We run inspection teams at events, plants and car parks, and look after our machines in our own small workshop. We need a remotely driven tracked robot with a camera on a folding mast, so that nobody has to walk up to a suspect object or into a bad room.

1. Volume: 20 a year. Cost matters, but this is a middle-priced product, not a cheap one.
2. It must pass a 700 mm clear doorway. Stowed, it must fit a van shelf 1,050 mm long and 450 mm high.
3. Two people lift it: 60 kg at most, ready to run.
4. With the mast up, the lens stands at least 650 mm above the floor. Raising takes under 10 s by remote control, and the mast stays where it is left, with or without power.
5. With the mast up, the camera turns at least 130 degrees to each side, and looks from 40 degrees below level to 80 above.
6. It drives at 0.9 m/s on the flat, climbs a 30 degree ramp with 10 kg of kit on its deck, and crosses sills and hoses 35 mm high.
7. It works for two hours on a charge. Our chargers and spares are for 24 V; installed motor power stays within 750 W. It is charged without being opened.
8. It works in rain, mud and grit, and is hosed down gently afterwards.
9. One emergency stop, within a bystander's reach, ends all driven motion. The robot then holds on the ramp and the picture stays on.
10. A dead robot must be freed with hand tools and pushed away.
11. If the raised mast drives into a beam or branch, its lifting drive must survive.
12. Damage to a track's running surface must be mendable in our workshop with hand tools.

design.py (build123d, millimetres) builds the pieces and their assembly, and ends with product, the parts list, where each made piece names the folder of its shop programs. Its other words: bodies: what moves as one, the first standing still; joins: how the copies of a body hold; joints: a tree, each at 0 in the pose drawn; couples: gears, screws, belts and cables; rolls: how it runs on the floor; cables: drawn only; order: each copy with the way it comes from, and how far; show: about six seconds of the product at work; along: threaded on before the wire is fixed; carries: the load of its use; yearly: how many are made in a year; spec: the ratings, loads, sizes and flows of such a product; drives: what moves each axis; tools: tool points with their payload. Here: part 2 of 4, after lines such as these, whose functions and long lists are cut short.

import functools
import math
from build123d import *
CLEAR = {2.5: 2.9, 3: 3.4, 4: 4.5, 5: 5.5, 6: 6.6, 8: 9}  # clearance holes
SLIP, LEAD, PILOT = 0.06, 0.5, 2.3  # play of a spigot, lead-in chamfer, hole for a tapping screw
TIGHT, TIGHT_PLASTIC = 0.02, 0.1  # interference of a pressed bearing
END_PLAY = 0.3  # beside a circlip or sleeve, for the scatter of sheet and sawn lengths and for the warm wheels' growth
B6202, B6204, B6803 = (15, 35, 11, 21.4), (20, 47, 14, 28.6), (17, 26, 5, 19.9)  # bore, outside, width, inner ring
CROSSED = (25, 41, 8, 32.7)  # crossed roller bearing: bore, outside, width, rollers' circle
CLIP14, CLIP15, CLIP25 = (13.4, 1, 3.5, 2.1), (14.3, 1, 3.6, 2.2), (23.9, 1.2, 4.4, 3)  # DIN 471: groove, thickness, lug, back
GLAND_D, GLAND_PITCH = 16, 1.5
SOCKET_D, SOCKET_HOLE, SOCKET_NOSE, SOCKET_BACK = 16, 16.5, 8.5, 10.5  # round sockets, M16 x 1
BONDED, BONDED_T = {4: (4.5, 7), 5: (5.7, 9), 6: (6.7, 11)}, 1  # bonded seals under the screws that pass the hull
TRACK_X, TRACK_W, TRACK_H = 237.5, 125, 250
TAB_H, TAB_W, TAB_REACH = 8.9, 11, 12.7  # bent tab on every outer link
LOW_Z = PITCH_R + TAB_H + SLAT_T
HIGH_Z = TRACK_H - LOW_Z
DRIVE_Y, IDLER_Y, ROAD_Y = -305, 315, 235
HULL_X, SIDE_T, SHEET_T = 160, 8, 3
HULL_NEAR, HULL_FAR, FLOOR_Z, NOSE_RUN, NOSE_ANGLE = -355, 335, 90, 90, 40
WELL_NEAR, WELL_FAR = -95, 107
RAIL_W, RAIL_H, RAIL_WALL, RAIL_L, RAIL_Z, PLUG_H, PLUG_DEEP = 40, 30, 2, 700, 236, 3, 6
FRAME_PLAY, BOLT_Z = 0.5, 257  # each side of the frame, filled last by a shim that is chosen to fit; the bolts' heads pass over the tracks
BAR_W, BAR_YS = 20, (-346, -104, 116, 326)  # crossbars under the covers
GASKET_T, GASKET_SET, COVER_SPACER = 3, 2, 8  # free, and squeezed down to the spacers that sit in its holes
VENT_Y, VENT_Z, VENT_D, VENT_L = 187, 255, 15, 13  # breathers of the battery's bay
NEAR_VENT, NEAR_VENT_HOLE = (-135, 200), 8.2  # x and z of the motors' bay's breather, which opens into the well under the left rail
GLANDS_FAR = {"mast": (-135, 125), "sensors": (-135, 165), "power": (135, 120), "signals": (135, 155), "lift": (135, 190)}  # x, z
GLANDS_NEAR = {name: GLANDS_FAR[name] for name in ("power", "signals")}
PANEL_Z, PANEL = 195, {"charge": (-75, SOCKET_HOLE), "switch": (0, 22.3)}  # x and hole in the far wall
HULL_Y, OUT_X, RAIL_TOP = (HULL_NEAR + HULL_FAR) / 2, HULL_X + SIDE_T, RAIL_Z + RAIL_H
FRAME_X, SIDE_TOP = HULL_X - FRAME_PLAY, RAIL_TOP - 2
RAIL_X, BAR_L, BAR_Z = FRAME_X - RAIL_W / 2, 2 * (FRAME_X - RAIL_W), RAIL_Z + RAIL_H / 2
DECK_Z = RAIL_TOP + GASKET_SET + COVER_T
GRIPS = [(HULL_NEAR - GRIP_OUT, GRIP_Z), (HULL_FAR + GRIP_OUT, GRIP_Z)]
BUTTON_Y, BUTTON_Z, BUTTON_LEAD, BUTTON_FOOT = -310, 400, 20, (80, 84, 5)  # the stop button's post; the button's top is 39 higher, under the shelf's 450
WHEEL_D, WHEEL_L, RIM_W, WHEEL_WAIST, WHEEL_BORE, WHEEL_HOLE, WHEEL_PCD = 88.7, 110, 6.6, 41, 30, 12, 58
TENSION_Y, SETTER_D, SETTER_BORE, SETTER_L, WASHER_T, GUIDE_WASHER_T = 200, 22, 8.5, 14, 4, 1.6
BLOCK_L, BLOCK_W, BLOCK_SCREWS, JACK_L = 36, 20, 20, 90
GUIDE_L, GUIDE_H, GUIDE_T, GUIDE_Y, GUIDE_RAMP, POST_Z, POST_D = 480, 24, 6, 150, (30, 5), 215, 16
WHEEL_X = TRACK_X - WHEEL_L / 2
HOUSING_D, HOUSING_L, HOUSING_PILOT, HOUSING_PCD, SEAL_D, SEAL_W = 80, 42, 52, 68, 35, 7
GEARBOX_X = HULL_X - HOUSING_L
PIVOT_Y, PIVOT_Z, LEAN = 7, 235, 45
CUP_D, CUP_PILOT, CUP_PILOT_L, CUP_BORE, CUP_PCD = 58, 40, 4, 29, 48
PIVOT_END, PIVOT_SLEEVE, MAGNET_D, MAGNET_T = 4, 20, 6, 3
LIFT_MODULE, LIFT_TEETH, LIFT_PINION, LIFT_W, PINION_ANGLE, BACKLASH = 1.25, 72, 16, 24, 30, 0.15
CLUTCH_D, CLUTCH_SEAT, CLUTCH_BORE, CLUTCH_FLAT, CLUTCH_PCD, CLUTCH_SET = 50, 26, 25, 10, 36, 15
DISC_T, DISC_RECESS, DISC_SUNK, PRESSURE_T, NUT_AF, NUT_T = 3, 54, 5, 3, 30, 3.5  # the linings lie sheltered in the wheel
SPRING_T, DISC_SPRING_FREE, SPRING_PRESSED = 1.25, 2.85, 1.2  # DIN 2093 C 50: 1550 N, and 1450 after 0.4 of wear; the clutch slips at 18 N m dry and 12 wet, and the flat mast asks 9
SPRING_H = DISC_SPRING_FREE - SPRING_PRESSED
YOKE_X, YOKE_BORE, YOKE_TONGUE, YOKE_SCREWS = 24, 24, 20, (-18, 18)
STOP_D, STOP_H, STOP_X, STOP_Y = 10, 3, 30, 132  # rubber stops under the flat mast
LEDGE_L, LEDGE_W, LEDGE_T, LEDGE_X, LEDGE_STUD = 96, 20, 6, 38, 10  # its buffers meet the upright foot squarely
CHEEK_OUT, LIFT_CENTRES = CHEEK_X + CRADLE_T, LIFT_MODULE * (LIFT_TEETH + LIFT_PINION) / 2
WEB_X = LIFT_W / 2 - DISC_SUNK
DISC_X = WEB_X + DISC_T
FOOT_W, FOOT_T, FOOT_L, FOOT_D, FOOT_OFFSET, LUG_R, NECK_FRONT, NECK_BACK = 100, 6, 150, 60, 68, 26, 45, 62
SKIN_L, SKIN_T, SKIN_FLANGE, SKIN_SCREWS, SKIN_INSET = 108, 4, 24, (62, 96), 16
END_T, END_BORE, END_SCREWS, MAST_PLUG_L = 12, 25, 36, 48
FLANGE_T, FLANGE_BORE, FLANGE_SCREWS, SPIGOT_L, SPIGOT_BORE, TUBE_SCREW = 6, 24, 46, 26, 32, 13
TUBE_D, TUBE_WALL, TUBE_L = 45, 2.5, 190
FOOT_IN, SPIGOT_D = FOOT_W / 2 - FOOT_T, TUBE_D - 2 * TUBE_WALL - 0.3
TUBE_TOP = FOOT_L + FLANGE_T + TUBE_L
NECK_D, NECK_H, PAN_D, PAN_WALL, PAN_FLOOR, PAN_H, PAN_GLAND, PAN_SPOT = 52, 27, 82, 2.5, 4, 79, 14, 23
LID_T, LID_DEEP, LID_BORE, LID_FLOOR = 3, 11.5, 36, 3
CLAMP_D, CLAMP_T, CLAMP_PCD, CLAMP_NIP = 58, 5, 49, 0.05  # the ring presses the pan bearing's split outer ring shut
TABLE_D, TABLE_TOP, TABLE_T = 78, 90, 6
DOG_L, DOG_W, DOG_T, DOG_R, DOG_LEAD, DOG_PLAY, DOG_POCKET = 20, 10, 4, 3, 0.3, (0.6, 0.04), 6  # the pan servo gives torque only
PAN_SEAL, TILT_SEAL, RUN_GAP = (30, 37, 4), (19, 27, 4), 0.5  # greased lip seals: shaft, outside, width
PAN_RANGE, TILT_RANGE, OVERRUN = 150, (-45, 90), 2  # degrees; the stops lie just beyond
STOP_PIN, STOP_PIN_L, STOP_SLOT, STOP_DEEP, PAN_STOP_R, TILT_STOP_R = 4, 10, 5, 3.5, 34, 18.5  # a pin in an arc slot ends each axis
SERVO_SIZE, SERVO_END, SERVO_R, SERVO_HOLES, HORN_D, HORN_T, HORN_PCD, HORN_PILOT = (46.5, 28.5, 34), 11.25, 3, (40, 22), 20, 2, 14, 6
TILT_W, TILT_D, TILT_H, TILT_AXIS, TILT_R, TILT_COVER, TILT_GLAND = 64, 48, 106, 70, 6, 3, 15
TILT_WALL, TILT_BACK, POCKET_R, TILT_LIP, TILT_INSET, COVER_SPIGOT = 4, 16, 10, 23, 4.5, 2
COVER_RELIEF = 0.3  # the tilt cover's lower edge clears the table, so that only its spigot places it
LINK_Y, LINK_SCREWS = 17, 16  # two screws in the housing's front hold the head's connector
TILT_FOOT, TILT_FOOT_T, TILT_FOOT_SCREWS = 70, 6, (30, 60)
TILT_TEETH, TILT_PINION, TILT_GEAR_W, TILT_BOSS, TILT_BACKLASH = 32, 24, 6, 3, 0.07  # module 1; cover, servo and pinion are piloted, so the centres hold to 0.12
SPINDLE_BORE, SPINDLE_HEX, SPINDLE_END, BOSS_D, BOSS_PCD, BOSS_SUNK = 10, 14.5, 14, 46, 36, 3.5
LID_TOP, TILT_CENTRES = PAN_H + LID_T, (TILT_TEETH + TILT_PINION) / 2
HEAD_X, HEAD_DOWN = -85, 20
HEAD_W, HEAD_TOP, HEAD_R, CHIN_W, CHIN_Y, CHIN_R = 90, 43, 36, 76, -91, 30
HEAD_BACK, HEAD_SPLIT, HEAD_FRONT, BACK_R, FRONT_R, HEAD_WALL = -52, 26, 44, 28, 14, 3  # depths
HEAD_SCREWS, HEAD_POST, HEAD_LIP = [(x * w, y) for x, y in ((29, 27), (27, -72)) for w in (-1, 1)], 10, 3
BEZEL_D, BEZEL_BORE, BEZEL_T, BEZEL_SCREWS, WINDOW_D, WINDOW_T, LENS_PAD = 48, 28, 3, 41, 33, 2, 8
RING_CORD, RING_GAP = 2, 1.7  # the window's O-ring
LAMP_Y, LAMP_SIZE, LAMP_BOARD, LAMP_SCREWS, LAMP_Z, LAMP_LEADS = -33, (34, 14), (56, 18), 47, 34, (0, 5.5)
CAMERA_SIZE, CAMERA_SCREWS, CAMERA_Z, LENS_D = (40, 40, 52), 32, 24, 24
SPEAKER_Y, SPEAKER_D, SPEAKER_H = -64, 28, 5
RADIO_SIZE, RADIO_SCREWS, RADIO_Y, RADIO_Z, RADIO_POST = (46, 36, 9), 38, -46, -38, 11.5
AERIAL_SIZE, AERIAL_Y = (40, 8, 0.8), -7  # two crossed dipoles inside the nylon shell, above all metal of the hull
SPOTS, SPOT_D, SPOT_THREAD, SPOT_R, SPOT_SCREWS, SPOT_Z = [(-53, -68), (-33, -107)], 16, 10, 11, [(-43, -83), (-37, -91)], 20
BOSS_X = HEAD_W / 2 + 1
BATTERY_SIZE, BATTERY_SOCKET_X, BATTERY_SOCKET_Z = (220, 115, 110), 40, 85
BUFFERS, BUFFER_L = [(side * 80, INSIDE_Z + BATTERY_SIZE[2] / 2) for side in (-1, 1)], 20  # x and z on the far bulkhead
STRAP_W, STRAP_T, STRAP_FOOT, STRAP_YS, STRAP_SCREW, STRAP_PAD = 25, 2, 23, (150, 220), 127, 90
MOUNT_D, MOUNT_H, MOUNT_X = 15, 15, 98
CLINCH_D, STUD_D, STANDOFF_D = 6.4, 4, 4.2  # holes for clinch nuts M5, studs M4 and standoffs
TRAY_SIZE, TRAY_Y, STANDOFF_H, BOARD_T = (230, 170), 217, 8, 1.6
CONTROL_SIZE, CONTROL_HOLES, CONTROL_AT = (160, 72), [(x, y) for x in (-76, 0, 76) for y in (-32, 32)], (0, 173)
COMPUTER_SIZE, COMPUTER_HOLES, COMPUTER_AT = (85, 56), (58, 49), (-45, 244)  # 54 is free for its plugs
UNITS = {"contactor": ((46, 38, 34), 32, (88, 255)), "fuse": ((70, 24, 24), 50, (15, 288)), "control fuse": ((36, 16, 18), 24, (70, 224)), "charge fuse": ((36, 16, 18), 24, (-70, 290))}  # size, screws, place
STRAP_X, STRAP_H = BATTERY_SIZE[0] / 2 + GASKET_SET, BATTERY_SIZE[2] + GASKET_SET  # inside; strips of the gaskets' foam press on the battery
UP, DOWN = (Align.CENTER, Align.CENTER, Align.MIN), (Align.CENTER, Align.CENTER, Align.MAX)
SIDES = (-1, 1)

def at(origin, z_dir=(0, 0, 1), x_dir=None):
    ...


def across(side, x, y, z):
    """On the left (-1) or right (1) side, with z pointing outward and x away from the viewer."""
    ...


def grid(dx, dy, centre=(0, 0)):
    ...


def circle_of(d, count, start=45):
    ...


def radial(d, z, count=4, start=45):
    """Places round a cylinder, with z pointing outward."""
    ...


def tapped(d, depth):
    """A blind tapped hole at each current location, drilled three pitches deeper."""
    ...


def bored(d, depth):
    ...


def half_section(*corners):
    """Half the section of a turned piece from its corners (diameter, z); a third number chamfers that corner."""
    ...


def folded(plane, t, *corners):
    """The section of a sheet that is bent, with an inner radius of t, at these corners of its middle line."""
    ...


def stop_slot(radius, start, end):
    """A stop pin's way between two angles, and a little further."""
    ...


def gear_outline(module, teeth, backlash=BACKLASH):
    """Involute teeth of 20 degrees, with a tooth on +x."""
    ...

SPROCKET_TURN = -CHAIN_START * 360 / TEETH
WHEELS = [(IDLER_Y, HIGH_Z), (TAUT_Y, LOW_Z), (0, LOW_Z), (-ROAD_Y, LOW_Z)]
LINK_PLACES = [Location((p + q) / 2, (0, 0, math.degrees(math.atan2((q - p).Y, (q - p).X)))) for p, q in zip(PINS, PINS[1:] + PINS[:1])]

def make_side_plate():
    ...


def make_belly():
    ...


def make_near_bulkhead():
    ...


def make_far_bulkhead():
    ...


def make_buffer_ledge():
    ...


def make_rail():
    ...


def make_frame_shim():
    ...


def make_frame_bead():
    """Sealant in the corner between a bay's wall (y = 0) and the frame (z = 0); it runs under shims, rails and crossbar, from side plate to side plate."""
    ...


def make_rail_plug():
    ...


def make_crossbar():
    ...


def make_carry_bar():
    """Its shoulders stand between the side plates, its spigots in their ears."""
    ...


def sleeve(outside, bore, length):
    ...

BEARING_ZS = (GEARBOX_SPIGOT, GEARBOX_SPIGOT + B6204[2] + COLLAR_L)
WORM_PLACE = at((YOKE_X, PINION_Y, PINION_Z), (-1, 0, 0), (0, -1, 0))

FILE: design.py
def make_lift_wheel():
    with BuildPart() as wheel:
        extrude(gear_outline(LIFT_MODULE, LIFT_TEETH), amount=LIFT_W / 2, both=True)
        Hole(CLUTCH_SEAT / 2)
        with Locations(*[at((0, 0, side * LIFT_W / 2), (0, 0, side)) for side in SIDES]):
            bored(DISC_RECESS, DISC_SUNK)
        chamfer(wheel.edges().filter_by(GeomType.CIRCLE).filter_by(lambda e: e.is_closed and (e.radius < CLUTCH_SEAT / 2 + 1 or abs(e.arc_center.Z) > WEB_X + 1)), LEAD)
    return wheel.part


CLUTCH_THREAD = (DISC_X + PRESSURE_T, FOOT_IN - 6)


def make_clutch_hub():
    """z = 0 is the mast's middle. The wheel rides on the plain seat, the nuts on the M25 x 1.5 beyond it."""
    bore, seat, tail = B6202[0], CLUTCH_SEAT - SLIP, CLUTCH_BORE - 3
    with BuildPart() as hub:
        revolve(half_section((bore, -FOOT_IN, LEAD), (CLUTCH_D, -FOOT_IN, LEAD), (CLUTCH_D, -DISC_X, LEAD), (seat, -DISC_X), (seat, DISC_X - 1 - LEAD),
                             (CLUTCH_BORE, DISC_X - 1), (CLUTCH_BORE, CLUTCH_THREAD[1], 1), (tail, CLUTCH_THREAD[1]), (tail, FOOT_IN, LEAD), (bore, FOOT_IN)), Axis.Z)
        with Locations((0, 0, DISC_X - 1)):
            with PolarLocations(CLUTCH_FLAT, 2):
                Box(CLUTCH_BORE, CLUTCH_BORE, FOOT_IN, align=(Align.MIN, Align.CENTER, Align.MIN), mode=Mode.SUBTRACT)  # two flats keep the pressure plate from turning
        with Locations(*[at((x, y, -FOOT_IN), (0, 0, -1)) for x, y in circle_of(CLUTCH_PCD, 4)]):
            tapped(5, 12)
        with Locations(across(1, CLUTCH_D / 2, 0, CLUTCH_SET - FOOT_IN)):
            bored(5, CLUTCH_D / 2)  # M5, onto the pivot
    return hub.part


def make_friction_disc():
    with BuildPart() as disc:
        Cylinder(CLUTCH_D / 2, DISC_T, align=UP)
        Hole(CLUTCH_SEAT / 2 + 0.3)
    return disc.part


def make_pressure_plate():
    with BuildPart() as plate:
        with BuildSketch():
            Circle(CLUTCH_D / 2 + 1)
            Circle(CLUTCH_BORE / 2 + 0.15, mode=Mode.SUBTRACT)
            with PolarLocations(CLUTCH_FLAT + 0.15, 2):
                Rectangle(4, CLUTCH_BORE, align=(Align.MIN, Align.CENTER))
        extrude(amount=PRESSURE_T)
    return plate.part


def make_disc_spring():
    with BuildPart() as spring:
        revolve(half_section((CLUTCH_D, 0), (CLUTCH_D, SPRING_T), (CLUTCH_BORE + 0.4, SPRING_H), (CLUTCH_BORE + 0.4, SPRING_H - SPRING_T)), Axis.Z)
    return spring.part


PIVOT_HALF, PIVOT_GROOVE = CHEEK_OUT + B6202[2] + PIVOT_END, CHEEK_OUT + B6202[2] + END_PLAY


def make_pivot():
    d, groove = B6202[0] - SLIP / 3, PIVOT_GROOVE
    half = [(d, groove), (CLIP15[0], groove), (CLIP15[0], groove + 1.1), (d, groove + 1.1), (d, PIVOT_HALF, LEAD), (0, PIVOT_HALF)]
    with BuildPart() as pivot:
        revolve(half_section(*[(c[0], -c[1], *c[2:]) for c in reversed(half)], *half), Axis.Z)
        with Locations(at((0, 0, -PIVOT_HALF), (0, 0, -1))):
            bored(MAGNET_D + 0.1, MAGNET_T)
    return pivot.part


def make_pivot_sleeve():
    return sleeve(PIVOT_SLEEVE, B6202[0] + 0.25, CHEEK_OUT - FOOT_W / 2 - END_PLAY)


def make_bearing_cup():
    """z = 0 bears on the outside of the cheek."""
    seat, width = B6202[1] - TIGHT, B6202[2]
    with BuildPart() as cup:
        revolve(half_section((CUP_BORE, -CUP_PILOT_L), (CUP_PILOT, -CUP_PILOT_L, LEAD), (CUP_PILOT, 0), (CUP_D, 0, LEAD), (CUP_D, width, LEAD), (seat, width, LEAD), (seat, 0), (CUP_BORE, 0)), Axis.Z)
        with Locations(*[(x, y, width) for x, y in circle_of(CUP_PCD, 4)]):
            bored(CLEAR[4], width)
    return cup.part


def make_angle_sensor():
    with BuildPart() as sensor:
        revolve(half_section((30, 0), (CUP_D, 0), (CUP_D, 4), (38, 4), (38, 13, 1), (0, 13), (0, PIVOT_END + 1), (30, PIVOT_END + 1)), Axis.Z)
        with Locations(*[(x, y, 4) for x, y in circle_of(CUP_PCD, 4)]):
            bored(CLEAR[4], 4)
    return sensor.part


def make_limit_switch():
    with BuildPart() as switch:
        revolve(half_section((0, 0), (8, 0, LEAD), (8, 52), (6, 52), (6, 58), (0, 58)), Axis.Z)
    return switch.part


# Mast

SKIN_FRONT, SKIN_BACK, END_Z = FOOT_OFFSET + FOOT_D / 2, FOOT_OFFSET - FOOT_D / 2, FOOT_L - END_T
SKIN_HOLES = [(s, SKIN_FRONT - SKIN_INSET) for s in SKIN_SCREWS] + [(END_Z - 1 - s, SKIN_BACK + SKIN_INSET) for s in SKIN_SCREWS]
END_HOLES = [(FOOT_L - END_T / 2, FOOT_OFFSET + way * END_SCREWS / 2) for way in SIDES]


def foot_side(clutch_holes):
    """x runs along the mast and y out from the pivot."""
    def tangent(x, y, way):
        return Vector(LUG_R, 0).rotate(Axis.Z, math.degrees(math.atan2(y, x) + way * math.acos(LUG_R / math.hypot(x, y))))

    with BuildPart() as side:
        with BuildSketch():
            Polygon(tangent(NECK_BACK, SKIN_BACK, -1), (NECK_BACK, SKIN_BACK), (FOOT_L, SKIN_BACK), (FOOT_L, SKIN_FRONT), (NECK_FRONT, SKIN_FRONT), tangent(NECK_FRONT, SKIN_FRONT, 1), align=None)
            Circle(LUG_R)
            for places, d in (([(0, 0)], B6202[0]), (SKIN_HOLES, CLEAR[4]), (END_HOLES + clutch_holes, CLEAR[5])):
                with Locations(*places):
                    Circle(d / 2, mode=Mode.SUBTRACT)
        extrude(amount=FOOT_T)
    return side.part


def make_left_foot_side():
    return foot_side(circle_of(CLUTCH_PCD, 4))


def make_right_foot_side():
    return foot_side([])


def make_foot_skin():
    """A channel along z, with its face on y = 0 and its flanges toward +y."""
    x = FOOT_IN - SKIN_T / 2
    with BuildPart() as skin:
        extrude(folded(Plane.XY, SKIN_T, (-x, SKIN_FLANGE), (-x, SKIN_T / 2), (x, SKIN_T / 2), (x, SKIN_FLANGE)), amount=SKIN_L, dir=(0, 0, 1))
        with Locations(*[across(1, FOOT_IN, SKIN_INSET, s) for s in SKIN_SCREWS]):
            bored(4, 2 * FOOT_IN)  # M4
    return skin.part


def make_end_block():
    with BuildPart() as block:
        Box(2 * FOOT_IN, FOOT_D, END_T, align=UP)
        with Locations((0, 0, END_T)):
            bored(END_BORE, END_T)  # the mast's plug passes here
            with Locations(*grid(FLANGE_SCREWS, FLANGE_SCREWS)):
                bored(5, END_T)  # M5
        with Locations(*[across(side, FOOT_IN, way * END_SCREWS / 2, END_T / 2) for side in SIDES for way in SIDES]):
            tapped(5, 12)
    return block.part


def make_mast_flange():
    with BuildPart() as flange:
        with BuildSketch():
            RectangleRounded(FOOT_D, FOOT_D, (FOOT_D - FLANGE_SCREWS) / 2)
            with Locations(*grid(FLANGE_SCREWS, FLANGE_SCREWS)):
                Circle(CLEAR[5] / 2, mode=Mode.SUBTRACT)
        extrude(amount=FLANGE_T)
        revolve(half_section((0, FLANGE_T), (SPIGOT_D, FLANGE_T), (SPIGOT_D, FLANGE_T + SPIGOT_L, 1), (0, FLANGE_T + SPIGOT_L)), Axis.Z)
        Hole(SOCKET_HOLE / 2)
        with Locations((0, 0, FLANGE_T + SPIGOT_L)):
            CounterSinkHole(FLANGE_BORE / 2, FLANGE_BORE / 2 + LEAD, FLANGE_T + SPIGOT_L - SHEET_T, 90)  # the mast's socket is held in its floor
        with Locations(*radial(SPIGOT_D, FLANGE_T + TUBE_SCREW, 4, 0)):
            bored(4, SPIGOT_D / 2 - 5)  # M4
    return flange.part


def make_mast_tube():
    with BuildPart() as tube:
        Cylinder(TUBE_D / 2, TUBE_L, align=UP)
        Hole(TUBE_D / 2 - TUBE_WALL)
        with Locations(*radial(TUBE_D, TUBE_SCREW, 4, 0)):
            bored(CLEAR[4], 2 * TUBE_WALL)
        with Locations(*radial(TUBE_D, TUBE_L - TUBE_SCREW)):
            bored(CLEAR[3], 2 * TUBE_WALL)
    return tube.part


# Pan and tilt

SERVO_SCREWS = grid(*SERVO_HOLES, (SERVO_SIZE[0] / 2 - SERVO_END, 0))
PAN_SERVO_Z, LID_SCREW_Z = NECK_H + PAN_FLOOR, PAN_H - LID_DEEP / 2
HORN_Z = PAN_SERVO_Z + SERVO_SIZE[2] + HORN_T
CROSSED_Z = PAN_H - LID_DEEP + LID_FLOOR
CLAMP_Z, TABLE_Z = CROSSED_Z + CROSSED[2], TABLE_TOP - TABLE_T
CLAMP_SCREWS = circle_of(CLAMP_PCD, 8, 22.5)


def make_pan_cup():
    inside = PAN_D - 2 * PAN_WALL
    with BuildPart() as cup:
        revolve(half_section((SPIGOT_BORE, -SPIGOT_L, LEAD), (SPIGOT_D, -SPIGOT_L, 1), (SPIGOT_D, 0), (NECK_D, 0, 2), (NECK_D, NECK_H), (PAN_D, NECK_H, 1.5), (PAN_D, PAN_H), (inside, PAN_H, LEAD), (inside, PAN_SERVO_Z),
                             (12, PAN_SERVO_Z), (12, NECK_H), (SPIGOT_BORE, NECK_H)), Axis.Z)
        with Locations(*[(x, y, PAN_SERVO_Z) for x, y in SERVO_SCREWS]):
            bored(CLEAR[2.5], PAN_FLOOR)
        with Locations(*radial(PAN_D, LID_SCREW_Z)):
            bored(CLEAR[3], 2 * PAN_WALL)
        with Locations(*radial(SPIGOT_D, -TUBE_SCREW)):
            bored(3, 8)  # M3
        with Locations(across(1, PAN_SPOT, 0, PAN_GLAND)):
            Cylinder(11.5, NECK_D / 2, align=UP, mode=Mode.SUBTRACT)  # spot face
            bored(GLAND_D, PAN_SPOT)  # M16 x 1.5
    return cup.part


def pan_slot():
    return stop_slot(PAN_STOP_R, 90 - PAN_RANGE, 90 + PAN_RANGE)


def make_pan_lid():
    seat, recess, plug, low, step = CROSSED[1] + TIGHT, CLAMP_D + SLIP, PAN_D - 2 * PAN_WALL - SLIP, PAN_H - LID_DEEP, CLAMP_Z - CLAMP_NIP
    with BuildPart() as lid:
        revolve(half_section((LID_BORE, low), (plug, low, LEAD), (plug, PAN_H), (PAN_D, PAN_H), (PAN_D, LID_TOP, LEAD), (recess, LID_TOP, LEAD), (recess, step), (seat, step, LEAD), (seat, CROSSED_Z), (LID_BORE, CROSSED_Z)), Axis.Z)
        extrude(Pos(0, 0, LID_TOP) * pan_slot(), amount=STOP_DEEP, dir=(0, 0, -1), mode=Mode.SUBTRACT)
        with Locations(*[(x, y, step) for x, y in CLAMP_SCREWS]):
            bored(CLEAR[3], step - low)
        with Locations(*radial(plug, LID_SCREW_Z)):
            tapped(3, 7)
    return lid.part


def make_clamp_ring():
    with BuildPart() as clamp:
        revolve(half_section((PAN_SEAL[1], 0), (CLAMP_D, 0, LEAD), (CLAMP_D, CLAMP_T, LEAD), (PAN_SEAL[1], CLAMP_T, LEAD)), Axis.Z)
        with Locations(*[(x, y, CLAMP_T) for x, y in CLAMP_SCREWS]):
            bored(3, CLAMP_T)  # M3
    return clamp.part


def make_pan_dog():
    with BuildPart() as dog:
        with BuildSketch():
            RectangleRounded(DOG_L, DOG_W, DOG_R)
        extrude(amount=DOG_T)
        chamfer(dog.edges().group_by(Axis.Z)[-1], DOG_LEAD)
        Hole(HORN_PILOT / 2)
        with Locations(*circle_of(HORN_PCD, 2, 0)):
            Hole(CLEAR[3] / 2)
    return dog.part


def dog_pocket():
    with BuildSketch() as pocket:
        RectangleRounded(DOG_L + DOG_PLAY[0], DOG_W + DOG_PLAY[1], DOG_R)
    return pocket.sketch


def pan_spindle_section():
    d, end, land = CROSSED[0] - TIGHT, HORN_Z + RUN_GAP, PAN_SEAL[0]
    return half_section((0, end), (d, end, LEAD), (d, CROSSED_Z - 1.3), (CLIP25[0], CROSSED_Z - 1.3), (CLIP25[0], CROSSED_Z), (d, CROSSED_Z), (d, CLAMP_Z), (land, CLAMP_Z, LEAD), (land, TABLE_Z),
                        (TABLE_D, TABLE_Z, LEAD), (TABLE_D, TABLE_TOP, LEAD), (0, TABLE_TOP))


def make_pan_spindle():
    with BuildPart() as spindle:
        revolve(pan_spindle_section(), Axis.Z)
        extrude(Pos(0, 0, HORN_Z + RUN_GAP) * dog_pocket(), amount=DOG_POCKET, mode=Mode.SUBTRACT)
        with Locations(*[(x, y, TABLE_TOP) for x, y in grid(*TILT_FOOT_SCREWS)]):
            bored(4, TABLE_T)  # M4
        with Locations((0, PAN_STOP_R, TABLE_TOP)):
            bored(STOP_PIN, TABLE_T)
    return spindle.part


def make_crossed_outer():
    _, outside, width, circle = CROSSED
    bore, middle, track = circle + 0.5, width / 2, 2.1
    with BuildPart() as part:
        revolve(half_section((bore, 0), (outside, 0, 0.4), (outside, width, 0.4), (bore, width), (bore, middle + track), (bore + 2 * track, middle), (bore, middle - track)), Axis.Z)
    return part.part


def make_crossed_inner():
    bore, _, width, circle = CROSSED
    land, middle, track = circle - 0.5, width / 2, 2.1
    with BuildPart() as part:
        revolve(half_section((bore, 0, 0.4), (land, 0), (land, middle - track), (circle, middle - track), (circle + 2 * track, middle), (circle, middle + track), (land, middle + track), (land, width), (bore, width, 0.4)), Axis.Z)
    return part.part


def lip_seal(size):
    """z = 0 is its closed face."""
    d, outside, width = size
    with BuildPart() as seal:
        revolve(half_section((d + 1, 0), (outside, 0, 0.3), (outside, width, 0.3), (outside - 2, width), (outside - 2, 1), (d + 2.5, 1), (d + 2.5, width - 1), (d, width - 1), (d, width - 2), (d + 1, 1)), Axis.Z)
    return seal.part


def make_servo_case():
    """z = 0 is its back, with four tapped holes."""
    with BuildPart() as case:
        with Locations((SERVO_SIZE[0] / 2 - SERVO_END, 0)):
            Box(*SERVO_SIZE, align=UP)
        fillet(case.edges().filter_by(Axis.Z), SERVO_R)
        with Locations((0, 0, SERVO_SIZE[2])):
            bored(HORN_D + 0.1, 5)
        with Locations(*[(x, y, 6) for x, y in SERVO_SCREWS]):
            bored(2.5, 6)
    return case.part


def make_servo_horn():
    top = SERVO_SIZE[2] + HORN_T
    with BuildPart() as horn:
        with Locations((0, 0, top)):
            Cylinder(HORN_D / 2, HORN_T + 4.9, align=DOWN)
            Cylinder((HORN_PILOT - TIGHT) / 2, HORN_T, align=UP)
            with Locations(*circle_of(HORN_PCD, 4)):
                bored(3, 5.5)
    return horn.part


# The tilt housing's pieces have z on the tilt axis, toward the cover, and y up the mast
TILT_Y = TILT_H / 2 - TILT_AXIS
TILT_SCREWS = grid(TILT_D - 2 * TILT_INSET, TILT_H - 2 * TILT_INSET, (0, TILT_Y))
TILT_OUT, TILT_IN, TILT_RIM = -TILT_W / 2, TILT_BACK - TILT_W / 2, TILT_W / 2 - TILT_COVER
SERVO_Y = SERVO_END - SERVO_SIZE[0] / 2 - TILT_CENTRES
LINK_PLACE = at((-TILT_D / 2, LINK_Y, 0), (-1, 0, 0), (0, 0, 1))


def tilt_outline(relief=0):
    with BuildSketch() as outline:
        with Locations((0, TILT_Y + relief / 2)):
            Rectangle(TILT_D, TILT_H - relief)
        fillet(outline.vertices().group_by(Axis.Y)[-1], TILT_R)
    return outline.sketch


def tilt_pocket(play=0):
    with BuildSketch() as pocket:
        with Locations((0, TILT_Y)):
            RectangleRounded(TILT_D - 2 * TILT_WALL - play, TILT_H - 2 * TILT_WALL - play, POCKET_R)
    return pocket.sketch


def tilt_slot():
    return stop_slot(TILT_STOP_R, -90 - TILT_RANGE[1], -90 - TILT_RANGE[0])


def make_tilt_housing():
    seat = B6803[1] - TIGHT / 2
    with BuildPart() as housing:
        with BuildSketch(Plane.XY.offset(TILT_OUT)):
            add(tilt_outline())
            with Locations((0, -TILT_AXIS)):
                Rectangle(TILT_FOOT, TILT_FOOT_T, align=(Align.CENTER, Align.MIN))
        extrude(amount=TILT_RIM - TILT_OUT)
        extrude(Pos(0, 0, TILT_IN) * tilt_pocket(), amount=TILT_W, mode=Mode.SUBTRACT)
        with Locations((0, 0, TILT_IN)):
            CounterSinkHole(seat / 2, seat / 2 + LEAD, 2 * B6803[2], 90)
            bored(TILT_LIP, TILT_BACK)
        with Locations(at((0, 0, TILT_OUT), (0, 0, -1))):
            CounterSinkHole(TILT_SEAL[1] / 2, TILT_SEAL[1] / 2 + LEAD, TILT_SEAL[2], 90)
        extrude(Pos(0, 0, TILT_OUT) * tilt_slot(), amount=STOP_DEEP, dir=(0, 0, 1), mode=Mode.SUBTRACT)
        with Locations(*[(x, y, TILT_RIM) for x, y in TILT_SCREWS]):
            tapped(3, 9)
        with Locations(*[LINK_PLACE * Pos(way * LINK_SCREWS / 2, 0) for way in SIDES]):
            bored(CLEAR[3], TILT_WALL + 1)
        with Locations(*[at((x, TILT_FOOT_T - TILT_AXIS, z), (0, 1, 0)) for z, x in grid(*TILT_FOOT_SCREWS)]):
            bored(CLEAR[4], TILT_FOOT_T)
    return housing.part


def servo_nest():
    with BuildSketch() as nest:
        with Locations((0, SERVO_Y)):
            RectangleRounded(SERVO_SIZE[1] + 0.1, SERVO_SIZE[0] + 0.1, SERVO_R)
    return nest.sketch


def make_tilt_cover():
    """Its spigot enters the housing, and the servo stands in a nest in the spigot."""
    with BuildPart() as lid:
        extrude(tilt_outline(COVER_RELIEF), amount=TILT_COVER)
        extrude(tilt_pocket(SLIP), amount=-COVER_SPIGOT)
        chamfer(lid.edges().group_by(Axis.Z)[0], LEAD)
        extrude(servo_nest(), amount=-COVER_SPIGOT, mode=Mode.SUBTRACT)
        with Locations((0, TILT_GLAND, TILT_COVER)):
            bored(SOCKET_HOLE, TILT_COVER + COVER_SPIGOT)
        with Locations((0, 0, TILT_COVER)):
            with Locations(*TILT_SCREWS):
                bored(CLEAR[3], TILT_COVER)
            with Locations(*[(y, -TILT_CENTRES - x) for x, y in SERVO_SCREWS]):
                bored(CLEAR[2.5], TILT_COVER)
    return lid.part


SPINDLE_FACE, SPINDLE_BACK, TILT_GEAR_Z = HEAD_X + BOSS_X, TILT_OUT - RUN_GAP, TILT_IN + TILT_BOSS
SPINDLE_GROOVE = TILT_GEAR_Z + TILT_GEAR_W


def tilt_spindle_section():
    d, land, seat, end = B6803[0], TILT_SEAL[0], TILT_IN - 2 * B6803[2], SPINDLE_GROOVE + 2.5
    return half_section((SPINDLE_BORE, SPINDLE_FACE, LEAD), (BOSS_D, SPINDLE_FACE, LEAD), (BOSS_D, SPINDLE_BACK, LEAD), (land, SPINDLE_BACK), (land, seat, 0.3), (d, seat),
                        (d, SPINDLE_GROOVE, LEAD), (CLIP14[0], SPINDLE_GROOVE), (CLIP14[0], SPINDLE_GROOVE + 1.1), (SPINDLE_END, SPINDLE_GROOVE + 1.1), (SPINDLE_END, end, 0.3), (SPINDLE_BORE, end, LEAD))


def make_tilt_spindle():
    with BuildPart() as spindle:
        revolve(tilt_spindle_section(), Axis.Z)
        with BuildSketch(Plane.XY.offset(TILT_IN)):
            Circle(B6803[0])
            RegularPolygon((SPINDLE_HEX - SLIP) / 2, 6, major_radius=False, mode=Mode.SUBTRACT)
        extrude(amount=SPINDLE_GROOVE - TILT_IN, mode=Mode.SUBTRACT)
        with Locations(*[(x, y, SPINDLE_BACK) for x, y in circle_of(BOSS_PCD, 4)]):
            bored(6.5, BOSS_SUNK)
            bored(CLEAR[3], SPINDLE_BACK - SPINDLE_FACE)
        with Locations((0, -TILT_STOP_R, SPINDLE_BACK)):
            bored(STOP_PIN, SPINDLE_BACK - SPINDLE_FACE)
    return spindle.part


def make_tilt_wheel():
    with BuildPart() as wheel:
        extrude(gear_outline(1, TILT_TEETH, TILT_BACKLASH), amount=TILT_GEAR_W)
        Cylinder(B6803[3] / 2 - 0.2, TILT_BOSS, align=DOWN)
        with BuildSketch():
            RegularPolygon(SPINDLE_HEX / 2, 6, major_radius=False)
        extrude(amount=TILT_GEAR_W, both=True, mode=Mode.SUBTRACT)
        with Locations(at((0, 0, -TILT_BOSS), (0, 0, -1))):
            CounterSinkHole(SPINDLE_HEX / 2 - 0.25, B6803[0] / 2, TILT_BOSS, 90)
    return wheel.part


def make_tilt_pinion():
    with BuildPart() as pinion:
        extrude(gear_outline(1, TILT_PINION, TILT_BACKLASH), amount=TILT_GEAR_W)
        with Locations(at((0, 0, 0), (0, 0, -1))):
            CounterSinkHole(HORN_PILOT / 2, HORN_PILOT / 2 + LEAD, TILT_GEAR_W, 90)
        with Locations(*circle_of(HORN_PCD, 4)):
            Hole(CLEAR[3] / 2)
    return pinion.part


def make_head_connector():
    """Plug and socket together; z = 0 lies on the housing's wall."""
    with BuildPart() as connector:
        Box(LINK_SCREWS + 8, 8, 6, align=DOWN)
        with Locations((5, 0, -6)):
            Box(14, 10, 20, align=DOWN)
        with GridLocations(LINK_SCREWS, 0, 2, 1):
            bored(3, 5.5)
    return connector.part


# Head


def head_outline(inset):
    with BuildSketch() as outline:
        with BuildLine():
            FilletPolyline((-HEAD_W / 2, HEAD_TOP - HEAD_R - 1), (-HEAD_W / 2, HEAD_TOP), (HEAD_W / 2, HEAD_TOP), (HEAD_W / 2, HEAD_TOP - HEAD_R - 1), radius=HEAD_R)
            FilletPolyline((HEAD_W / 2, HEAD_TOP - HEAD_R - 1), (HEAD_W / 2, -CHIN_R / 2), (CHIN_W / 2 - 2, CHIN_Y), (2 - CHIN_W / 2, CHIN_Y), (-HEAD_W / 2, -CHIN_R / 2), (-HEAD_W / 2, HEAD_TOP - HEAD_R - 1), radius=CHIN_R)
        make_face()
        if inset:
            offset(amount=-inset)
    return outline.sketch


@functools.cache
def head_body(inset=0):
    """The head's skin, or the room inside it."""
    with BuildPart() as body:
        with BuildSketch(Plane.XY.offset(HEAD_BACK + inset)):
            add(head_outline(inset))
        extrude(amount=HEAD_FRONT - HEAD_BACK - 2 * inset)
        fillet(body.edges().group_by(Axis.Z)[0], BACK_R - inset)
        fillet(body.edges().group_by(Axis.Z)[-1], FRONT_R - inset)
    return body.part


@functools.cache
def head_wall():
    """The hollow head, with four posts for the screws that close it."""
    with BuildPart() as room:
        add(head_body(HEAD_WALL))
        with Locations(*HEAD_SCREWS):
            Cylinder(HEAD_POST / 2, -3 * HEAD_BACK, mode=Mode.SUBTRACT)
    with BuildPart() as wall:
        add(head_body())
        add(room.part, mode=Mode.SUBTRACT)
    return wall.part


RADIO_HOLES = [(way * RADIO_SCREWS / 2, 0) for way in SIDES]


def make_head_shell():
    with BuildPart() as shell:
        add(head_wall())
        split(bisect_by=Plane.XY.offset(HEAD_SPLIT), keep=Keep.BOTTOM)
        with Locations(across(1, BOSS_X, 0, 0)):
            Cylinder(BOSS_D / 2, 8, align=DOWN)
            bored(SPINDLE_BORE + 4, 8)
            with Locations(*circle_of(BOSS_PCD, 4)):
                bored(4, 7)  # for heat-set inserts
        with BuildSketch(Plane.XY.offset(SPOT_Z)):  # lug for the spot lamps
            with Locations(*[(x + 4, y + 3) for x, y in SPOT_SCREWS]):
                SlotOverall(19, 11, rotation=37)
        extrude(amount=-12)
        with Locations(*[(x, y, SPOT_Z) for x, y in SPOT_SCREWS]):
            bored(PILOT, 9)
        with Locations(*[(x, RADIO_Y, RADIO_Z) for x, _ in RADIO_HOLES]):
            Cylinder(3.5, RADIO_POST, align=DOWN)
            bored(PILOT, 9)
        with Locations(*[(x, y, HEAD_SPLIT) for x, y in HEAD_SCREWS]):
            bored(PILOT, 11)
        with Locations(across(-1, HEAD_W / 2, SPOTS[0][1] + 13, -10)):
            bored(6, 12)  # the spot lamps' leads, potted
    return shell.part


def make_head_face():
    back = HEAD_FRONT - HEAD_WALL
    with BuildPart() as face:
        add(head_wall())
        split(bisect_by=Plane.XY.offset(HEAD_SPLIT), keep=Keep.TOP)
        with BuildSketch(Plane.XY.offset(HEAD_SPLIT + 2)):  # a lip that enters the shell
            add(head_outline(HEAD_WALL - 1))
            add(head_outline(HEAD_WALL + 2), mode=Mode.SUBTRACT)
        extrude(amount=-2)
        with BuildSketch(Plane.XY.offset(HEAD_SPLIT)):
            add(head_outline(HEAD_WALL + 0.3))
            add(head_outline(HEAD_WALL + 2), mode=Mode.SUBTRACT)
            with Locations(*HEAD_SCREWS):
                Circle(HEAD_POST / 2 + 0.5, mode=Mode.SUBTRACT)
            with Locations((BOSS_X, 0)):
                Rectangle(20, BOSS_D, mode=Mode.SUBTRACT)
        extrude(amount=-HEAD_LIP)
        with Locations((0, 0, back)):
            Cylinder(BEZEL_D / 2, LENS_PAD - HEAD_WALL, align=DOWN)
            with Locations(*grid(CAMERA_SCREWS, CAMERA_SCREWS)):
                Cylinder(3.5, back - CAMERA_Z, align=DOWN)
            with Locations(*[(way * LAMP_SCREWS / 2, LAMP_Y) for way in SIDES]):
                Cylinder(3.5, back - LAMP_Z, align=DOWN)
            with Locations((0, SPEAKER_Y)):
                Cylinder(SPEAKER_D / 2 + 2, 3, align=DOWN)
                bored(SPEAKER_D + 0.4, 3)
        with Locations((0, 0, HEAD_FRONT)):
            bored(WINDOW_D + 0.6, WINDOW_T)
            bored(BEZEL_BORE + 2 * RING_CORD + 0.2, WINDOW_T + RING_GAP)
            bored(LENS_D + 1, LENS_PAD)
            with Locations(*[(way * BEZEL_SCREWS / 2, 0) for way in SIDES]):
                bored(PILOT, LENS_PAD)
            with Locations(*HEAD_SCREWS):
                bored(6.5, HEAD_FRONT - HEAD_SPLIT - 7)
                bored(CLEAR[3], HEAD_FRONT - HEAD_SPLIT)
        with BuildSketch(Plane.XY.offset(HEAD_FRONT)):
            with Locations((0, LAMP_Y)):
                SlotOverall(LAMP_SIZE[0] + 0.4, LAMP_SIZE[1] + 0.4)
        extrude(amount=-WINDOW_T, mode=Mode.SUBTRACT)
        with BuildSketch(Plane.XY.offset(HEAD_FRONT)):
            with Locations((0, LAMP_Y)):
                SlotOverall(LAMP_SIZE[0] - 3, LAMP_SIZE[1] - 3)
            with Locations((0, SPEAKER_Y)):
                with GridLocations(0, 4.5, 1, 4):
                    SlotOverall(16, 2)  # sound slots
        extrude(amount=-HEAD_WALL, mode=Mode.SUBTRACT)
        with Locations(*[at((x, y, CAMERA_Z), (0, 0, -1)) for x, y in grid(CAMERA_SCREWS, CAMERA_SCREWS)]):
            bored(PILOT, 9)
        with Locations(*[at((way * LAMP_SCREWS / 2, LAMP_Y, LAMP_Z), (0, 0, -1)) for way in SIDES]):
            bored(PILOT, 8.5)
    return face.part


def make_bezel():
    with BuildPart() as bezel:
        revolve(half_section((BEZEL_BORE, 0), (BEZEL_D, 0), (BEZEL_D, BEZEL_T, LEAD), (BEZEL_BORE, BEZEL_T, 2)), Axis.Z)
        with Locations(*[(way * BEZEL_SCREWS / 2, 0, BEZEL_T) for way in SIDES]):
            bored(CLEAR[3], BEZEL_T)
    return bezel.part


def make_lens_window():
    with BuildPart() as window:
        Cylinder(WINDOW_D / 2, WINDOW_T, align=UP)
    return window.part


def make_lamp_window():
    with BuildPart() as window:
        with BuildSketch():
            SlotOverall(*LAMP_SIZE)
        extrude(amount=WINDOW_T)
    return window.part


def make_camera():
    """z = 0 is the front of its flange."""
    width, height, depth = CAMERA_SIZE
    with BuildPart() as camera:
        Box(width, height, 3, align=DOWN)
        with BuildSketch():
            Rectangle(width, height - 16)
            Rectangle(width - 16, height)
        extrude(amount=-depth)
        revolve(half_section((0, 0), (LENS_D, 0), (LENS_D, 15), (LENS_D - 4, 15), (LENS_D - 4, 0.5), (0, 0.5)), Axis.Z)
        with Locations(*grid(CAMERA_SCREWS, CAMERA_SCREWS)):
            bored(CLEAR[3], 3)
    return camera.part


def make_camera_lens():
    with BuildPart() as lens:
        with BuildSketch(Plane.XZ):
            with BuildLine():
                Polyline((0, 14.5), (0, 0.5), (LENS_D / 2 - 2, 0.5), (LENS_D / 2 - 2, 12))
                TangentArc((0, 14.5), (LENS_D / 2 - 2, 12), tangent=(1, 0))
            make_face()
        revolve(axis=Axis.Z)
    return lens.part


def make_speaker():
    with BuildPart() as speaker:
        revolve(half_section((0, -1.5), (SPEAKER_D - 4, 0), (SPEAKER_D, 0), (SPEAKER_D, -2.5), (14, -3), (14, -SPEAKER_H), (0, -SPEAKER_H)), Axis.Z)
    return speaker.part


def make_spot_plate():
    with BuildPart() as plate:
        with BuildSketch():
            with BuildLine(mode=Mode.PRIVATE) as spine:
                ThreePointArc(SPOTS[0], (SPOT_SCREWS[0][0] - 3, SPOT_SCREWS[1][1] + 2), SPOTS[1])
            SlotArc(spine.edge(), 2 * SPOT_R + 2)
            for places, d in ((SPOTS, SPOT_THREAD + 0.3), (SPOT_SCREWS, CLEAR[3])):
                with Locations(*places):
                    Circle(d / 2, mode=Mode.SUBTRACT)
        extrude(amount=SHEET_T)
    return plate.part


def make_spot_lamp():
    with BuildPart() as lamp:
        revolve(half_section((0, -14), (SPOT_THREAD, -14, LEAD), (SPOT_THREAD, 0), (SPOT_D, 0), (SPOT_D, 14, 1), (SPOT_D - 4, 14), (5, 7), (0, 9)), Axis.Z)
    return lamp.part


def board(size, holes, d):
    with BuildPart() as bare:
        with BuildSketch():
            RectangleRounded(*size, 2)
            with Locations(*holes):
                Circle(d / 2, mode=Mode.SUBTRACT)
        extrude(amount=BOARD_T)
    return bare.part


LAMP_HOLES = [(way * LAMP_SCREWS / 2, 0) for way in SIDES]


def make_lamp_board():
    return board(LAMP_BOARD, LAMP_HOLES, 3.2)


def make_radio():
    length, width, height = RADIO_SIZE
    with BuildPart() as radio:
        add(board((length, width), RADIO_HOLES, 3.2))
        Box(RADIO_SCREWS - 8, width - 4, height, align=UP)  # screening can
    return radio.part

def make_aerial():
    with BuildPart() as aerial:
        Box(*AERIAL_SIZE, align=UP)
    return aerial.part


# Battery and electronics


def make_control_board():
    return board(CONTROL_SIZE, CONTROL_HOLES, 3.2)


def make_battery():
    with BuildPart() as battery:
        Box(*BATTERY_SIZE, align=UP)
        fillet(battery.edges(), 4)
        with Locations(*[at((way * BATTERY_SOCKET_X, BATTERY_SIZE[1] / 2, BATTERY_SOCKET_Z), (0, 1, 0)) for way in SIDES]):
            Box(16, 16, 8, align=UP)  # keyed sockets: power and charge
    return battery.part


def make_battery_strap():
    x, top, t = STRAP_X + STRAP_T / 2, STRAP_H + STRAP_T / 2, STRAP_T
    with BuildPart() as strap:
        extrude(folded(Plane.XZ, t, (-x - STRAP_FOOT, t / 2), (-x, t / 2), (-x, top), (x, top), (x, t / 2), (x + STRAP_FOOT, t / 2)), amount=STRAP_W / 2, both=True)
        with Locations(*[(side * STRAP_SCREW, 0, t) for side in SIDES]):
            bored(CLINCH_D, t)
        with Locations(*[(side * MOUNT_X, 0, top + t / 2) for side in SIDES]):
            bored(STUD_D, t)
    return strap.part


def make_battery_pad():
    with BuildPart() as pad:
        with BuildSketch():
            RectangleRounded(STRAP_PAD, STRAP_W, 2)
        extrude(amount=GASKET_T)
    return pad.part


MOUNTS = [(side * MOUNT_X, y) for y in STRAP_YS for side in SIDES]
CONTROL_POSTS, COMPUTER_POSTS = [(CONTROL_AT[0] + x, CONTROL_AT[1] + y) for x, y in CONTROL_HOLES], grid(*COMPUTER_HOLES, (COMPUTER_AT[0] - 10, COMPUTER_AT[1]))
UNIT_SCREWS = [(x + way * pitch / 2, y) for _, pitch, (x, y) in UNITS.values() for way in SIDES]


def make_tray():
    with BuildPart() as tray:
        with BuildSketch():
            with Locations((0, TRAY_Y)):
                RectangleRounded(*TRAY_SIZE, 8)
            for places, d in ((MOUNTS + UNIT_SCREWS, CLEAR[4]), (CONTROL_POSTS + COMPUTER_POSTS, STANDOFF_D)):
                with Locations(*places):
                    Circle(d / 2, mode=Mode.SUBTRACT)
        extrude(amount=STRAP_T)
    return tray.part


def make_rubber_mount():
    with BuildPart() as mount:
        Cylinder(MOUNT_D / 2, MOUNT_H, align=UP)
        with Locations((0, 0, MOUNT_H), (0, 0, 5)):
            bored(4, 5)
    return mount.part


def make_battery_buffer():
    with BuildPart() as buffer:
        Cylinder(MOUNT_D / 2, BUFFER_L, align=UP)
        with Locations((0, 0, 6)):
            bored(4, 6)
    return buffer.part


def make_mast_buffer():
    with BuildPart() as buffer:
        revolve(half_section((0, -LEDGE_STUD), (4, -LEDGE_STUD, 0.4), (4, 0), (MOUNT_D, 0), (MOUNT_D, MOUNT_H, 1), (0, MOUNT_H)), Axis.Z)
    return buffer.part


def make_computer():
    length, width = COMPUTER_SIZE
    with BuildPart() as computer:
        add(board(COMPUTER_SIZE, grid(*COMPUTER_HOLES, (-10, 0)), 2.7))
        with Locations((length / 2 - 9, 0, BOARD_T)):
            with GridLocations(0, 18, 1, 3):
                Box(18, 14, 14, align=UP)  # network and USB sockets
        with Locations((-10, width / 2 - 3.5, BOARD_T)):
            Box(50, 5, 8, align=UP)  # header
        with Locations((-12, 0, BOARD_T)):
            Box(22, 22, 3, align=UP)
            with GridLocations(4, 0, 6, 1):
                Box(1.5, 22, 10, align=UP)  # heat sink
    return computer.part


def tray_unit(name):
    (length, width, height), pitch, _ = UNITS[name]
    with BuildPart() as unit:
        Box(length, width, height, align=UP)
        fillet(unit.edges().filter_by(Axis.Z), 3)
        with Locations((0, 0, height)):
            with GridLocations(length / 2, 0, 2, 1):
                Cylinder(3.5, 4, align=UP)  # terminals
        with Locations(*[(way * pitch / 2, 0, 8) for way in SIDES]):
            bored(4, 8)
    return unit.part


def make_contactor():
    return tray_unit("contactor")


def make_fuse():
    return tray_unit("fuse")


def make_control_fuse():
    return tray_unit("control fuse")


def make_charge_fuse():
    return tray_unit("charge fuse")


def make_breather():
    with BuildPart() as vent:
        revolve(half_section((5, -RAIL_W), (8, -RAIL_W, LEAD), (8, 0), (VENT_D, 0), (VENT_D, VENT_L), (0, VENT_L), (0, VENT_L / 2), (5, VENT_L / 2)), Axis.Z)
        fillet(vent.edges().group_by(Axis.Z)[-1], 4)
    return vent.part


def make_stop_button():
    with BuildPart() as button:
        revolve(half_section((0, -13), (22, -13), (22, 0), (29.5, 0), (29.5, 11, 1), (18, 11), (18, 20), (40, 20, 1.5), (40, 39), (0, 39)), Axis.Z)
        fillet(button.edges().group_by(Axis.Z)[-1], 9.5)
    return button.part


def make_stop_contacts():
    with BuildPart() as contacts:
        with Locations((0, 0, -13)):
            Box(29.5, 29.5, 6, align=DOWN)
            Box(38, 10, 34, align=DOWN)
    return contacts.part


def make_main_switch():
    """Its neck goes through the wall from inside; the red key stands outside."""
    with BuildPart() as switch:
        revolve(half_section((0, -SHEET_T - 34), (44, -SHEET_T - 34, 2), (44, -SHEET_T), (22, -SHEET_T), (22, 10, 1), (0, 10)), Axis.Z)
        with Locations((0, 0, 10)):
            Box(5, 20, 16, align=UP)
        with Locations(*[(way * 12, 0, -SHEET_T - 34) for way in SIDES]):
            Cylinder(3, 10, align=DOWN)  # studs
    return switch.part


def round_socket(contacts, d):
    """It goes through a wall from behind; its contacts are sunk in the insulator."""
    with BuildPart() as socket:
        revolve(half_section((0, -SOCKET_BACK), (SOCKET_D, -SOCKET_BACK), (SOCKET_D, -SHEET_T - 2.5), (19, -SHEET_T - 2.5), (19, -SHEET_T), (SOCKET_D, -SHEET_T), (SOCKET_D, SOCKET_NOSE, LEAD), (0, SOCKET_NOSE)), Axis.Z)
        with Locations(*[(x, y, SOCKET_NOSE) for x, y in contacts]):
            bored(d, 7)
    return socket.part


def make_charge_socket():
    return round_socket(circle_of(7.6, 2, 0), 2)


def make_mast_socket():
    return round_socket(circle_of(9.6, 9) + circle_of(3.6, 3), 1)


def screwed_on(*corners):
    """What screws onto a round socket's nose, from the corners of its outside."""
    with BuildPart() as part:
        revolve(half_section((0, SOCKET_NOSE), (SOCKET_D, SOCKET_NOSE), (SOCKET_D, 3), (20, 3, LEAD), *corners), Axis.Z)
    return part.part


def make_charge_cap():
    return screwed_on((20, 12, 1), (0, 12))


def make_mast_plug():
    return screwed_on((20, 22, LEAD), (17, 22), (17, MAST_PLUG_L - 10), (12, MAST_PLUG_L), (0, MAST_PLUG_L))


# Standard parts


@functools.cache
def cap_screw(d, length):
    """ISO 4762."""
    head, key = {2.5: (4.5, 2), 3: (5.5, 2.5), 4: (7, 3), 5: (8.5, 4), 6: (10, 5), 8: (13, 6)}[d]
    with BuildPart() as screw:
        revolve(half_section((0, -length), (d, -length, 0.1 * d), (d, 0), (head, 0), (head, d, 0.08 * d), (0, d)), Axis.Z)
        with BuildSketch(Plane.XY.offset(d)):
            RegularPolygon(key / 2, 6, major_radius=False)
        extrude(amount=-0.55 * d, mode=Mode.SUBTRACT)
    return screw.part


@functools.cache
def button_screw(d, length):
    """ISO 7380."""
    head, key = {3: (5.7, 2), 4: (7.6, 2.5), 5: (9.5, 3), 6: (10.5, 4), 8: (14, 5)}[d]
    with BuildPart() as screw:
        revolve(half_section((0, -length), (d, -length, 0.1 * d), (d, 0), (head, 0), (head, 0.1 * d), (0.85 * head, 0.3 * d), (1.25 * key, 0.55 * d), (0, 0.55 * d)), Axis.Z)
        with BuildSketch(Plane.XY.offset(0.55 * d)):
            RegularPolygon(key / 2, 6, major_radius=False)
        extrude(amount=-0.35 * d, mode=Mode.SUBTRACT)
    return screw.part


@functools.cache
def tapping_screw(length):
    with BuildPart() as screw:
        revolve(half_section((0, -length), (0.6, -length), (2.9, 2.3 - length), (2.9, 0), (5.5, 0), (5.5, 2.4, 1), (0, 2.4)), Axis.Z)
        with Locations((0, 0, 2.4)):
            with PolarLocations(0, 2, angular_range=180):
                Box(3, 0.7, 1.3, align=DOWN, mode=Mode.SUBTRACT)
    return screw.part


def set_screw(d, length):
    with BuildPart() as screw:
        revolve(half_section((0, -length), (d, -length, 0.12 * d), (d, 0), (0, 0)), Axis.Z)
        with BuildSketch():
            RegularPolygon(d / 4, 6, major_radius=False)
        extrude(amount=-d / 2, mode=Mode.SUBTRACT)
    return screw.part


def nut(d, flats, height):
    with BuildPart() as hexagon:
        with BuildSketch():
            RegularPolygon(flats / 2, 6, major_radius=False)
            Circle(d / 2, mode=Mode.SUBTRACT)
        extrude(amount=height)
    return hexagon.part


def make_jack_screw():
    """ISO 4017 M6."""
    with BuildPart() as screw:
        with BuildSketch():
            RegularPolygon(5, 6, major_radius=False)
        extrude(amount=4)
        revolve(half_section((0, -JACK_L), (6, -JACK_L, 0.6), (6, 0), (0, 0)), Axis.Z)
    return screw.part


def make_stop_pin():
    """ISO 2338."""
    with BuildPart() as pin:
        revolve(half_section((0, 0), (STOP_PIN, 0, 0.4), (STOP_PIN, STOP_PIN_L, 0.4), (0, STOP_PIN_L)), Axis.Z)
    return pin.part


def lock_nut():
    """ISO 7040 M5."""
    with BuildPart() as locking:
        add(nut(5, 8, 4.7))
        revolve(half_section((5, 4.7), (7.5, 4.7), (6.4, 6.2), (5, 6.2)), Axis.Z)
    return locking.part


def ring(bore, outside, height):
    """A washer, insert, standoff, magnet or pad, standing on z = 0."""
    with BuildPart() as part:
        revolve(half_section((bore, 0), (outside, 0), (outside, height), (bore, height)), Axis.Z)
    return part.part


def inner_ring(size):
    bore, _, width, split_d = size
    with BuildPart() as part:
        revolve(half_section((bore, 0, 0.3), (split_d, 0), (split_d, width), (bore, width, 0.3)), Axis.Z)
    return part.part


def outer_ring(size):
    _, outside, width, split_d = size
    with BuildPart() as part:
        revolve(half_section((split_d + 0.1, 0), (outside, 0, 0.3), (outside, width, 0.3), (split_d + 0.1, width)), Axis.Z)
    return part.part


def circlip(size):
    groove, t, lug, back = size
    with BuildPart() as clip:
        with BuildSketch():
            with Locations((0, 0.2 * back)):
                Circle(groove / 2 + 0.8 * back)
            Rectangle(10, groove / 2 + lug, align=(Align.CENTER, Align.MAX))
            Circle(groove / 2 + lug, mode=Mode.INTERSECT)
            Circle(groove / 2, mode=Mode.SUBTRACT)
            Rectangle(3.3, groove, align=(Align.CENTER, Align.MAX), mode=Mode.SUBTRACT)
            with Locations(*[(way * 3.3, 2.3 - groove / 2 - lug) for way in SIDES]):
                Circle(0.85, mode=Mode.SUBTRACT)
        extrude(amount=t)
    return clip.part


def o_ring(bore):
    with BuildPart() as part:
        Torus((bore + RING_CORD) / 2, RING_CORD / 2)
    return part.part


def make_gland():
    with BuildPart() as gland:
        revolve(half_section((9, -8), (GLAND_D, -8), (GLAND_D, 0), (15.2, 0), (15.2, 5.5), (21.2, 5.5), (21.2, 19), (20, 21), (15.2, 25), (9, 25)), Axis.Z)
        add(nut(9, 19, 3.5))
    return gland.part


def make_clinch_nut():
    with BuildPart() as clinch:
        revolve(half_section((5, -0.9), (CLINCH_D, -0.9), (CLINCH_D, 0), (8.7, 0), (8.7, 2), (5, 2)), Axis.Z)
    return clinch.part


def make_insert():
    with BuildPart() as insert:
        revolve(half_section((3, -4), (4, -4), (4, 0), (3, 0)), Axis.Z)
    return insert.part


def make_rubber_stop():
    with BuildPart() as stop:
        revolve(half_section((0, -STOP_H), (STOP_D, -STOP_H, 1), (STOP_D, 0), (0, 0)), Axis.Z)
    return stop.part


# Where the links stand
MAST = Pos(0, PIVOT_Y, PIVOT_Z) * Rot(-LEAN, 0, 0)
PIVOT = MAST * at((0, 0, 0), (1, 0, 0), (0, 0, 1))  # x along the mast, y out, z to the right
TUBE = MAST * Pos(0, -FOOT_OFFSET, 0)
PAN = TUBE * Pos(0, 0, TUBE_TOP)
TILT = PAN * across(1, 0, 0, TABLE_TOP + TILT_AXIS)
HEAD = PAN * Pos(HEAD_X, 0, TABLE_TOP + TILT_AXIS) * Rot(90 + HEAD_DOWN, 0, 0)
TILT_SERVO = TILT * at((0, -TILT_CENTRES, TILT_RIM), (0, 0, -1), (0, -1, 0))
PINION = WORM_PLACE * Pos(0, 0, YOKE_X) * Rot(0, 0, 90 + PINION_ANGLE)
FLIP = Rot(180, 0, 0)

if __name__ == "__main__":
    tracks = [Plane.YZ.offset(side * TRACK_X).location for side in SIDES]
    slats = [track * link * Pos(0, TAB_H, 0) * Rot(-90, 0, 0) for track in tracks for link in LINK_PLACES[::2]]
    wheels = [across(side, WHEEL_X, y, z) for side in SIDES for y, z in WHEELS]
    wheel_bearings = [place * Pos(0, 0, z) for place in wheels for z in (0, WHEEL_L - B6202[2])]
    posts = [across(side, OUT_X, way * GUIDE_Y, POST_Z) for side in SIDES for way in SIDES]
    blocks = [across(side, HULL_X - BLOCK_W, TENSION_Y, LOW_Z) for side in SIDES]
    jacks = [at((side * (HULL_X - BLOCK_W / 2), 0, LOW_Z), (0, -1, 0), (0, 0, 1)) for side in SIDES]
    fixed_ends = [across(side, HULL_X, y, z) * FLIP for side in SIDES for y, z in (WHEELS[0], *WHEELS[2:])]
    set_ends = [across(side, HULL_X, *WHEELS[1]) * FLIP for side in SIDES]
    post_ends = [place * Pos(0, 0, -SIDE_T) * FLIP for place in posts]
    drives = [across(side, GEARBOX_X, DRIVE_Y, HIGH_Z) for side in SIDES]
    shafts = [place * Rot(0, 0, side * SPROCKET_TURN) for side, place in zip(SIDES, drives)]
    drive_bearings = [place * Pos(0, 0, z) for place in drives for z in BEARING_ZS]
    housing_holes = [place * Pos(x, y, HOUSING_L + SIDE_T) for place in drives for x, y in circle_of(HOUSING_PCD, 4)]
    frame_holes = [across(side, OUT_X, y, BOLT_Z) for side in SIDES for y in BAR_YS]
    wall_tops = [Pos(0, y, RAIL_Z) * Rot(0, 0, 180 * k) * Pos(0, SHEET_T) for k, y in enumerate((HULL_NEAR, WELL_NEAR, WELL_FAR, HULL_FAR))]
    buffer_holes = [at((x, WELL_FAR, z), (0, -1, 0)) for x, z in BUFFERS]
    ledge = Pos(0, WELL_NEAR + LEDGE_W / 2, PIVOT_Z - MOUNT_H)
    covers = [Pos(0, BAR_YS[0], DECK_Z), Pos(0, BAR_YS[3], DECK_Z) * Rot(0, 0, 180)]
    hull_glands = [at((x, WELL_NEAR, z), (0, 1, 0)) for x, z in GLANDS_NEAR.values()] + [at((x, WELL_FAR, z), (0, -1, 0)) for x, z in GLANDS_FAR.values()]
    near_vent = at((NEAR_VENT[0], WELL_NEAR, NEAR_VENT[1]), (0, 1, 0))
    panel = {name: at((x, HULL_FAR, PANEL_Z), (0, 1, 0), (1, 0, 0)) for name, (x, _) in PANEL.items()}
    stop = Pos(0, BUTTON_Y, BUTTON_Z)
    cups = [across(side, CHEEK_OUT, PIVOT_Y, PIVOT_Z) for side in SIDES]
    foot_faces = [PIVOT * at((0, 0, side * FOOT_W / 2), (0, 0, side), (1, 0, 0)) for side in SIDES]
    mast_socket = TUBE * Pos(0, 0, FOOT_L) * FLIP
    pan_servo, tilt_cover = PAN * Pos(0, 0, PAN_SERVO_Z), TILT * Pos(0, 0, TILT_W / 2)
    tilt_gland = tilt_cover * Pos(0, TILT_GLAND)
    tilt_spindle = TILT * Rot(0, 0, HEAD_DOWN)
    tilt_pinion = TILT_SERVO * Rot(0, 0, (180 + HEAD_DOWN * TILT_TEETH) / TILT_PINION)
    boss = HEAD * across(1, BOSS_X, 0, 0)

    def each(piece, places):
        return [place * piece for place in places]

    def on(place, points, z=0):
        return [place * Pos(x, y, z) for x, y in points]

    def under(place, points, z=0):
        return [spot * FLIP for spot in on(place, points, z)]

    def sealed(places):
        return [place * Pos(0, 0, BONDED_T) for place in places]

    assembly = Compound(children=[
        *each(make_side_plate(), [Plane.YZ.offset(x).location for x in (-OUT_X, HULL_X)]),  # Side plate
        Pos() * make_belly(),  # Belly-1
        Plane.XZ.offset(-WELL_NEAR).location * make_near_bulkhead(),  # Near bulkhead-1
        Plane.XZ.offset(-WELL_FAR - SHEET_T).location * make_far_bulkhead(),  # Far bulkhead-1
        ledge * make_buffer_ledge(),  # Buffer ledge-1
        *each(make_carry_bar(), [across(1, 0, y, z) for y, z in GRIPS]),  # Carry bar
        *each(make_rail(), [Pos(side * RAIL_X, 0, BAR_Z) for side in SIDES]),  # Rail
        *each(make_rail_plug(), [at((side * RAIL_X, HULL_Y + way * RAIL_L / 2, BAR_Z), (0, way, 0), (1, 0, 0)) for side in SIDES for way in SIDES]),  # Rail plug
        *each(make_crossbar(), [Pos(0, y, BAR_Z) for y in BAR_YS]),  # Crossbar
        *each(make_frame_shim(), [Plane.YZ.offset(x).location for x in (-HULL_X, FRAME_X)]),  # Frame shim
        *each(make_frame_bead(), wall_tops),  # Frame bead
        *each(button_screw(6, 60), sealed(frame_holes)),  # Frame bolt
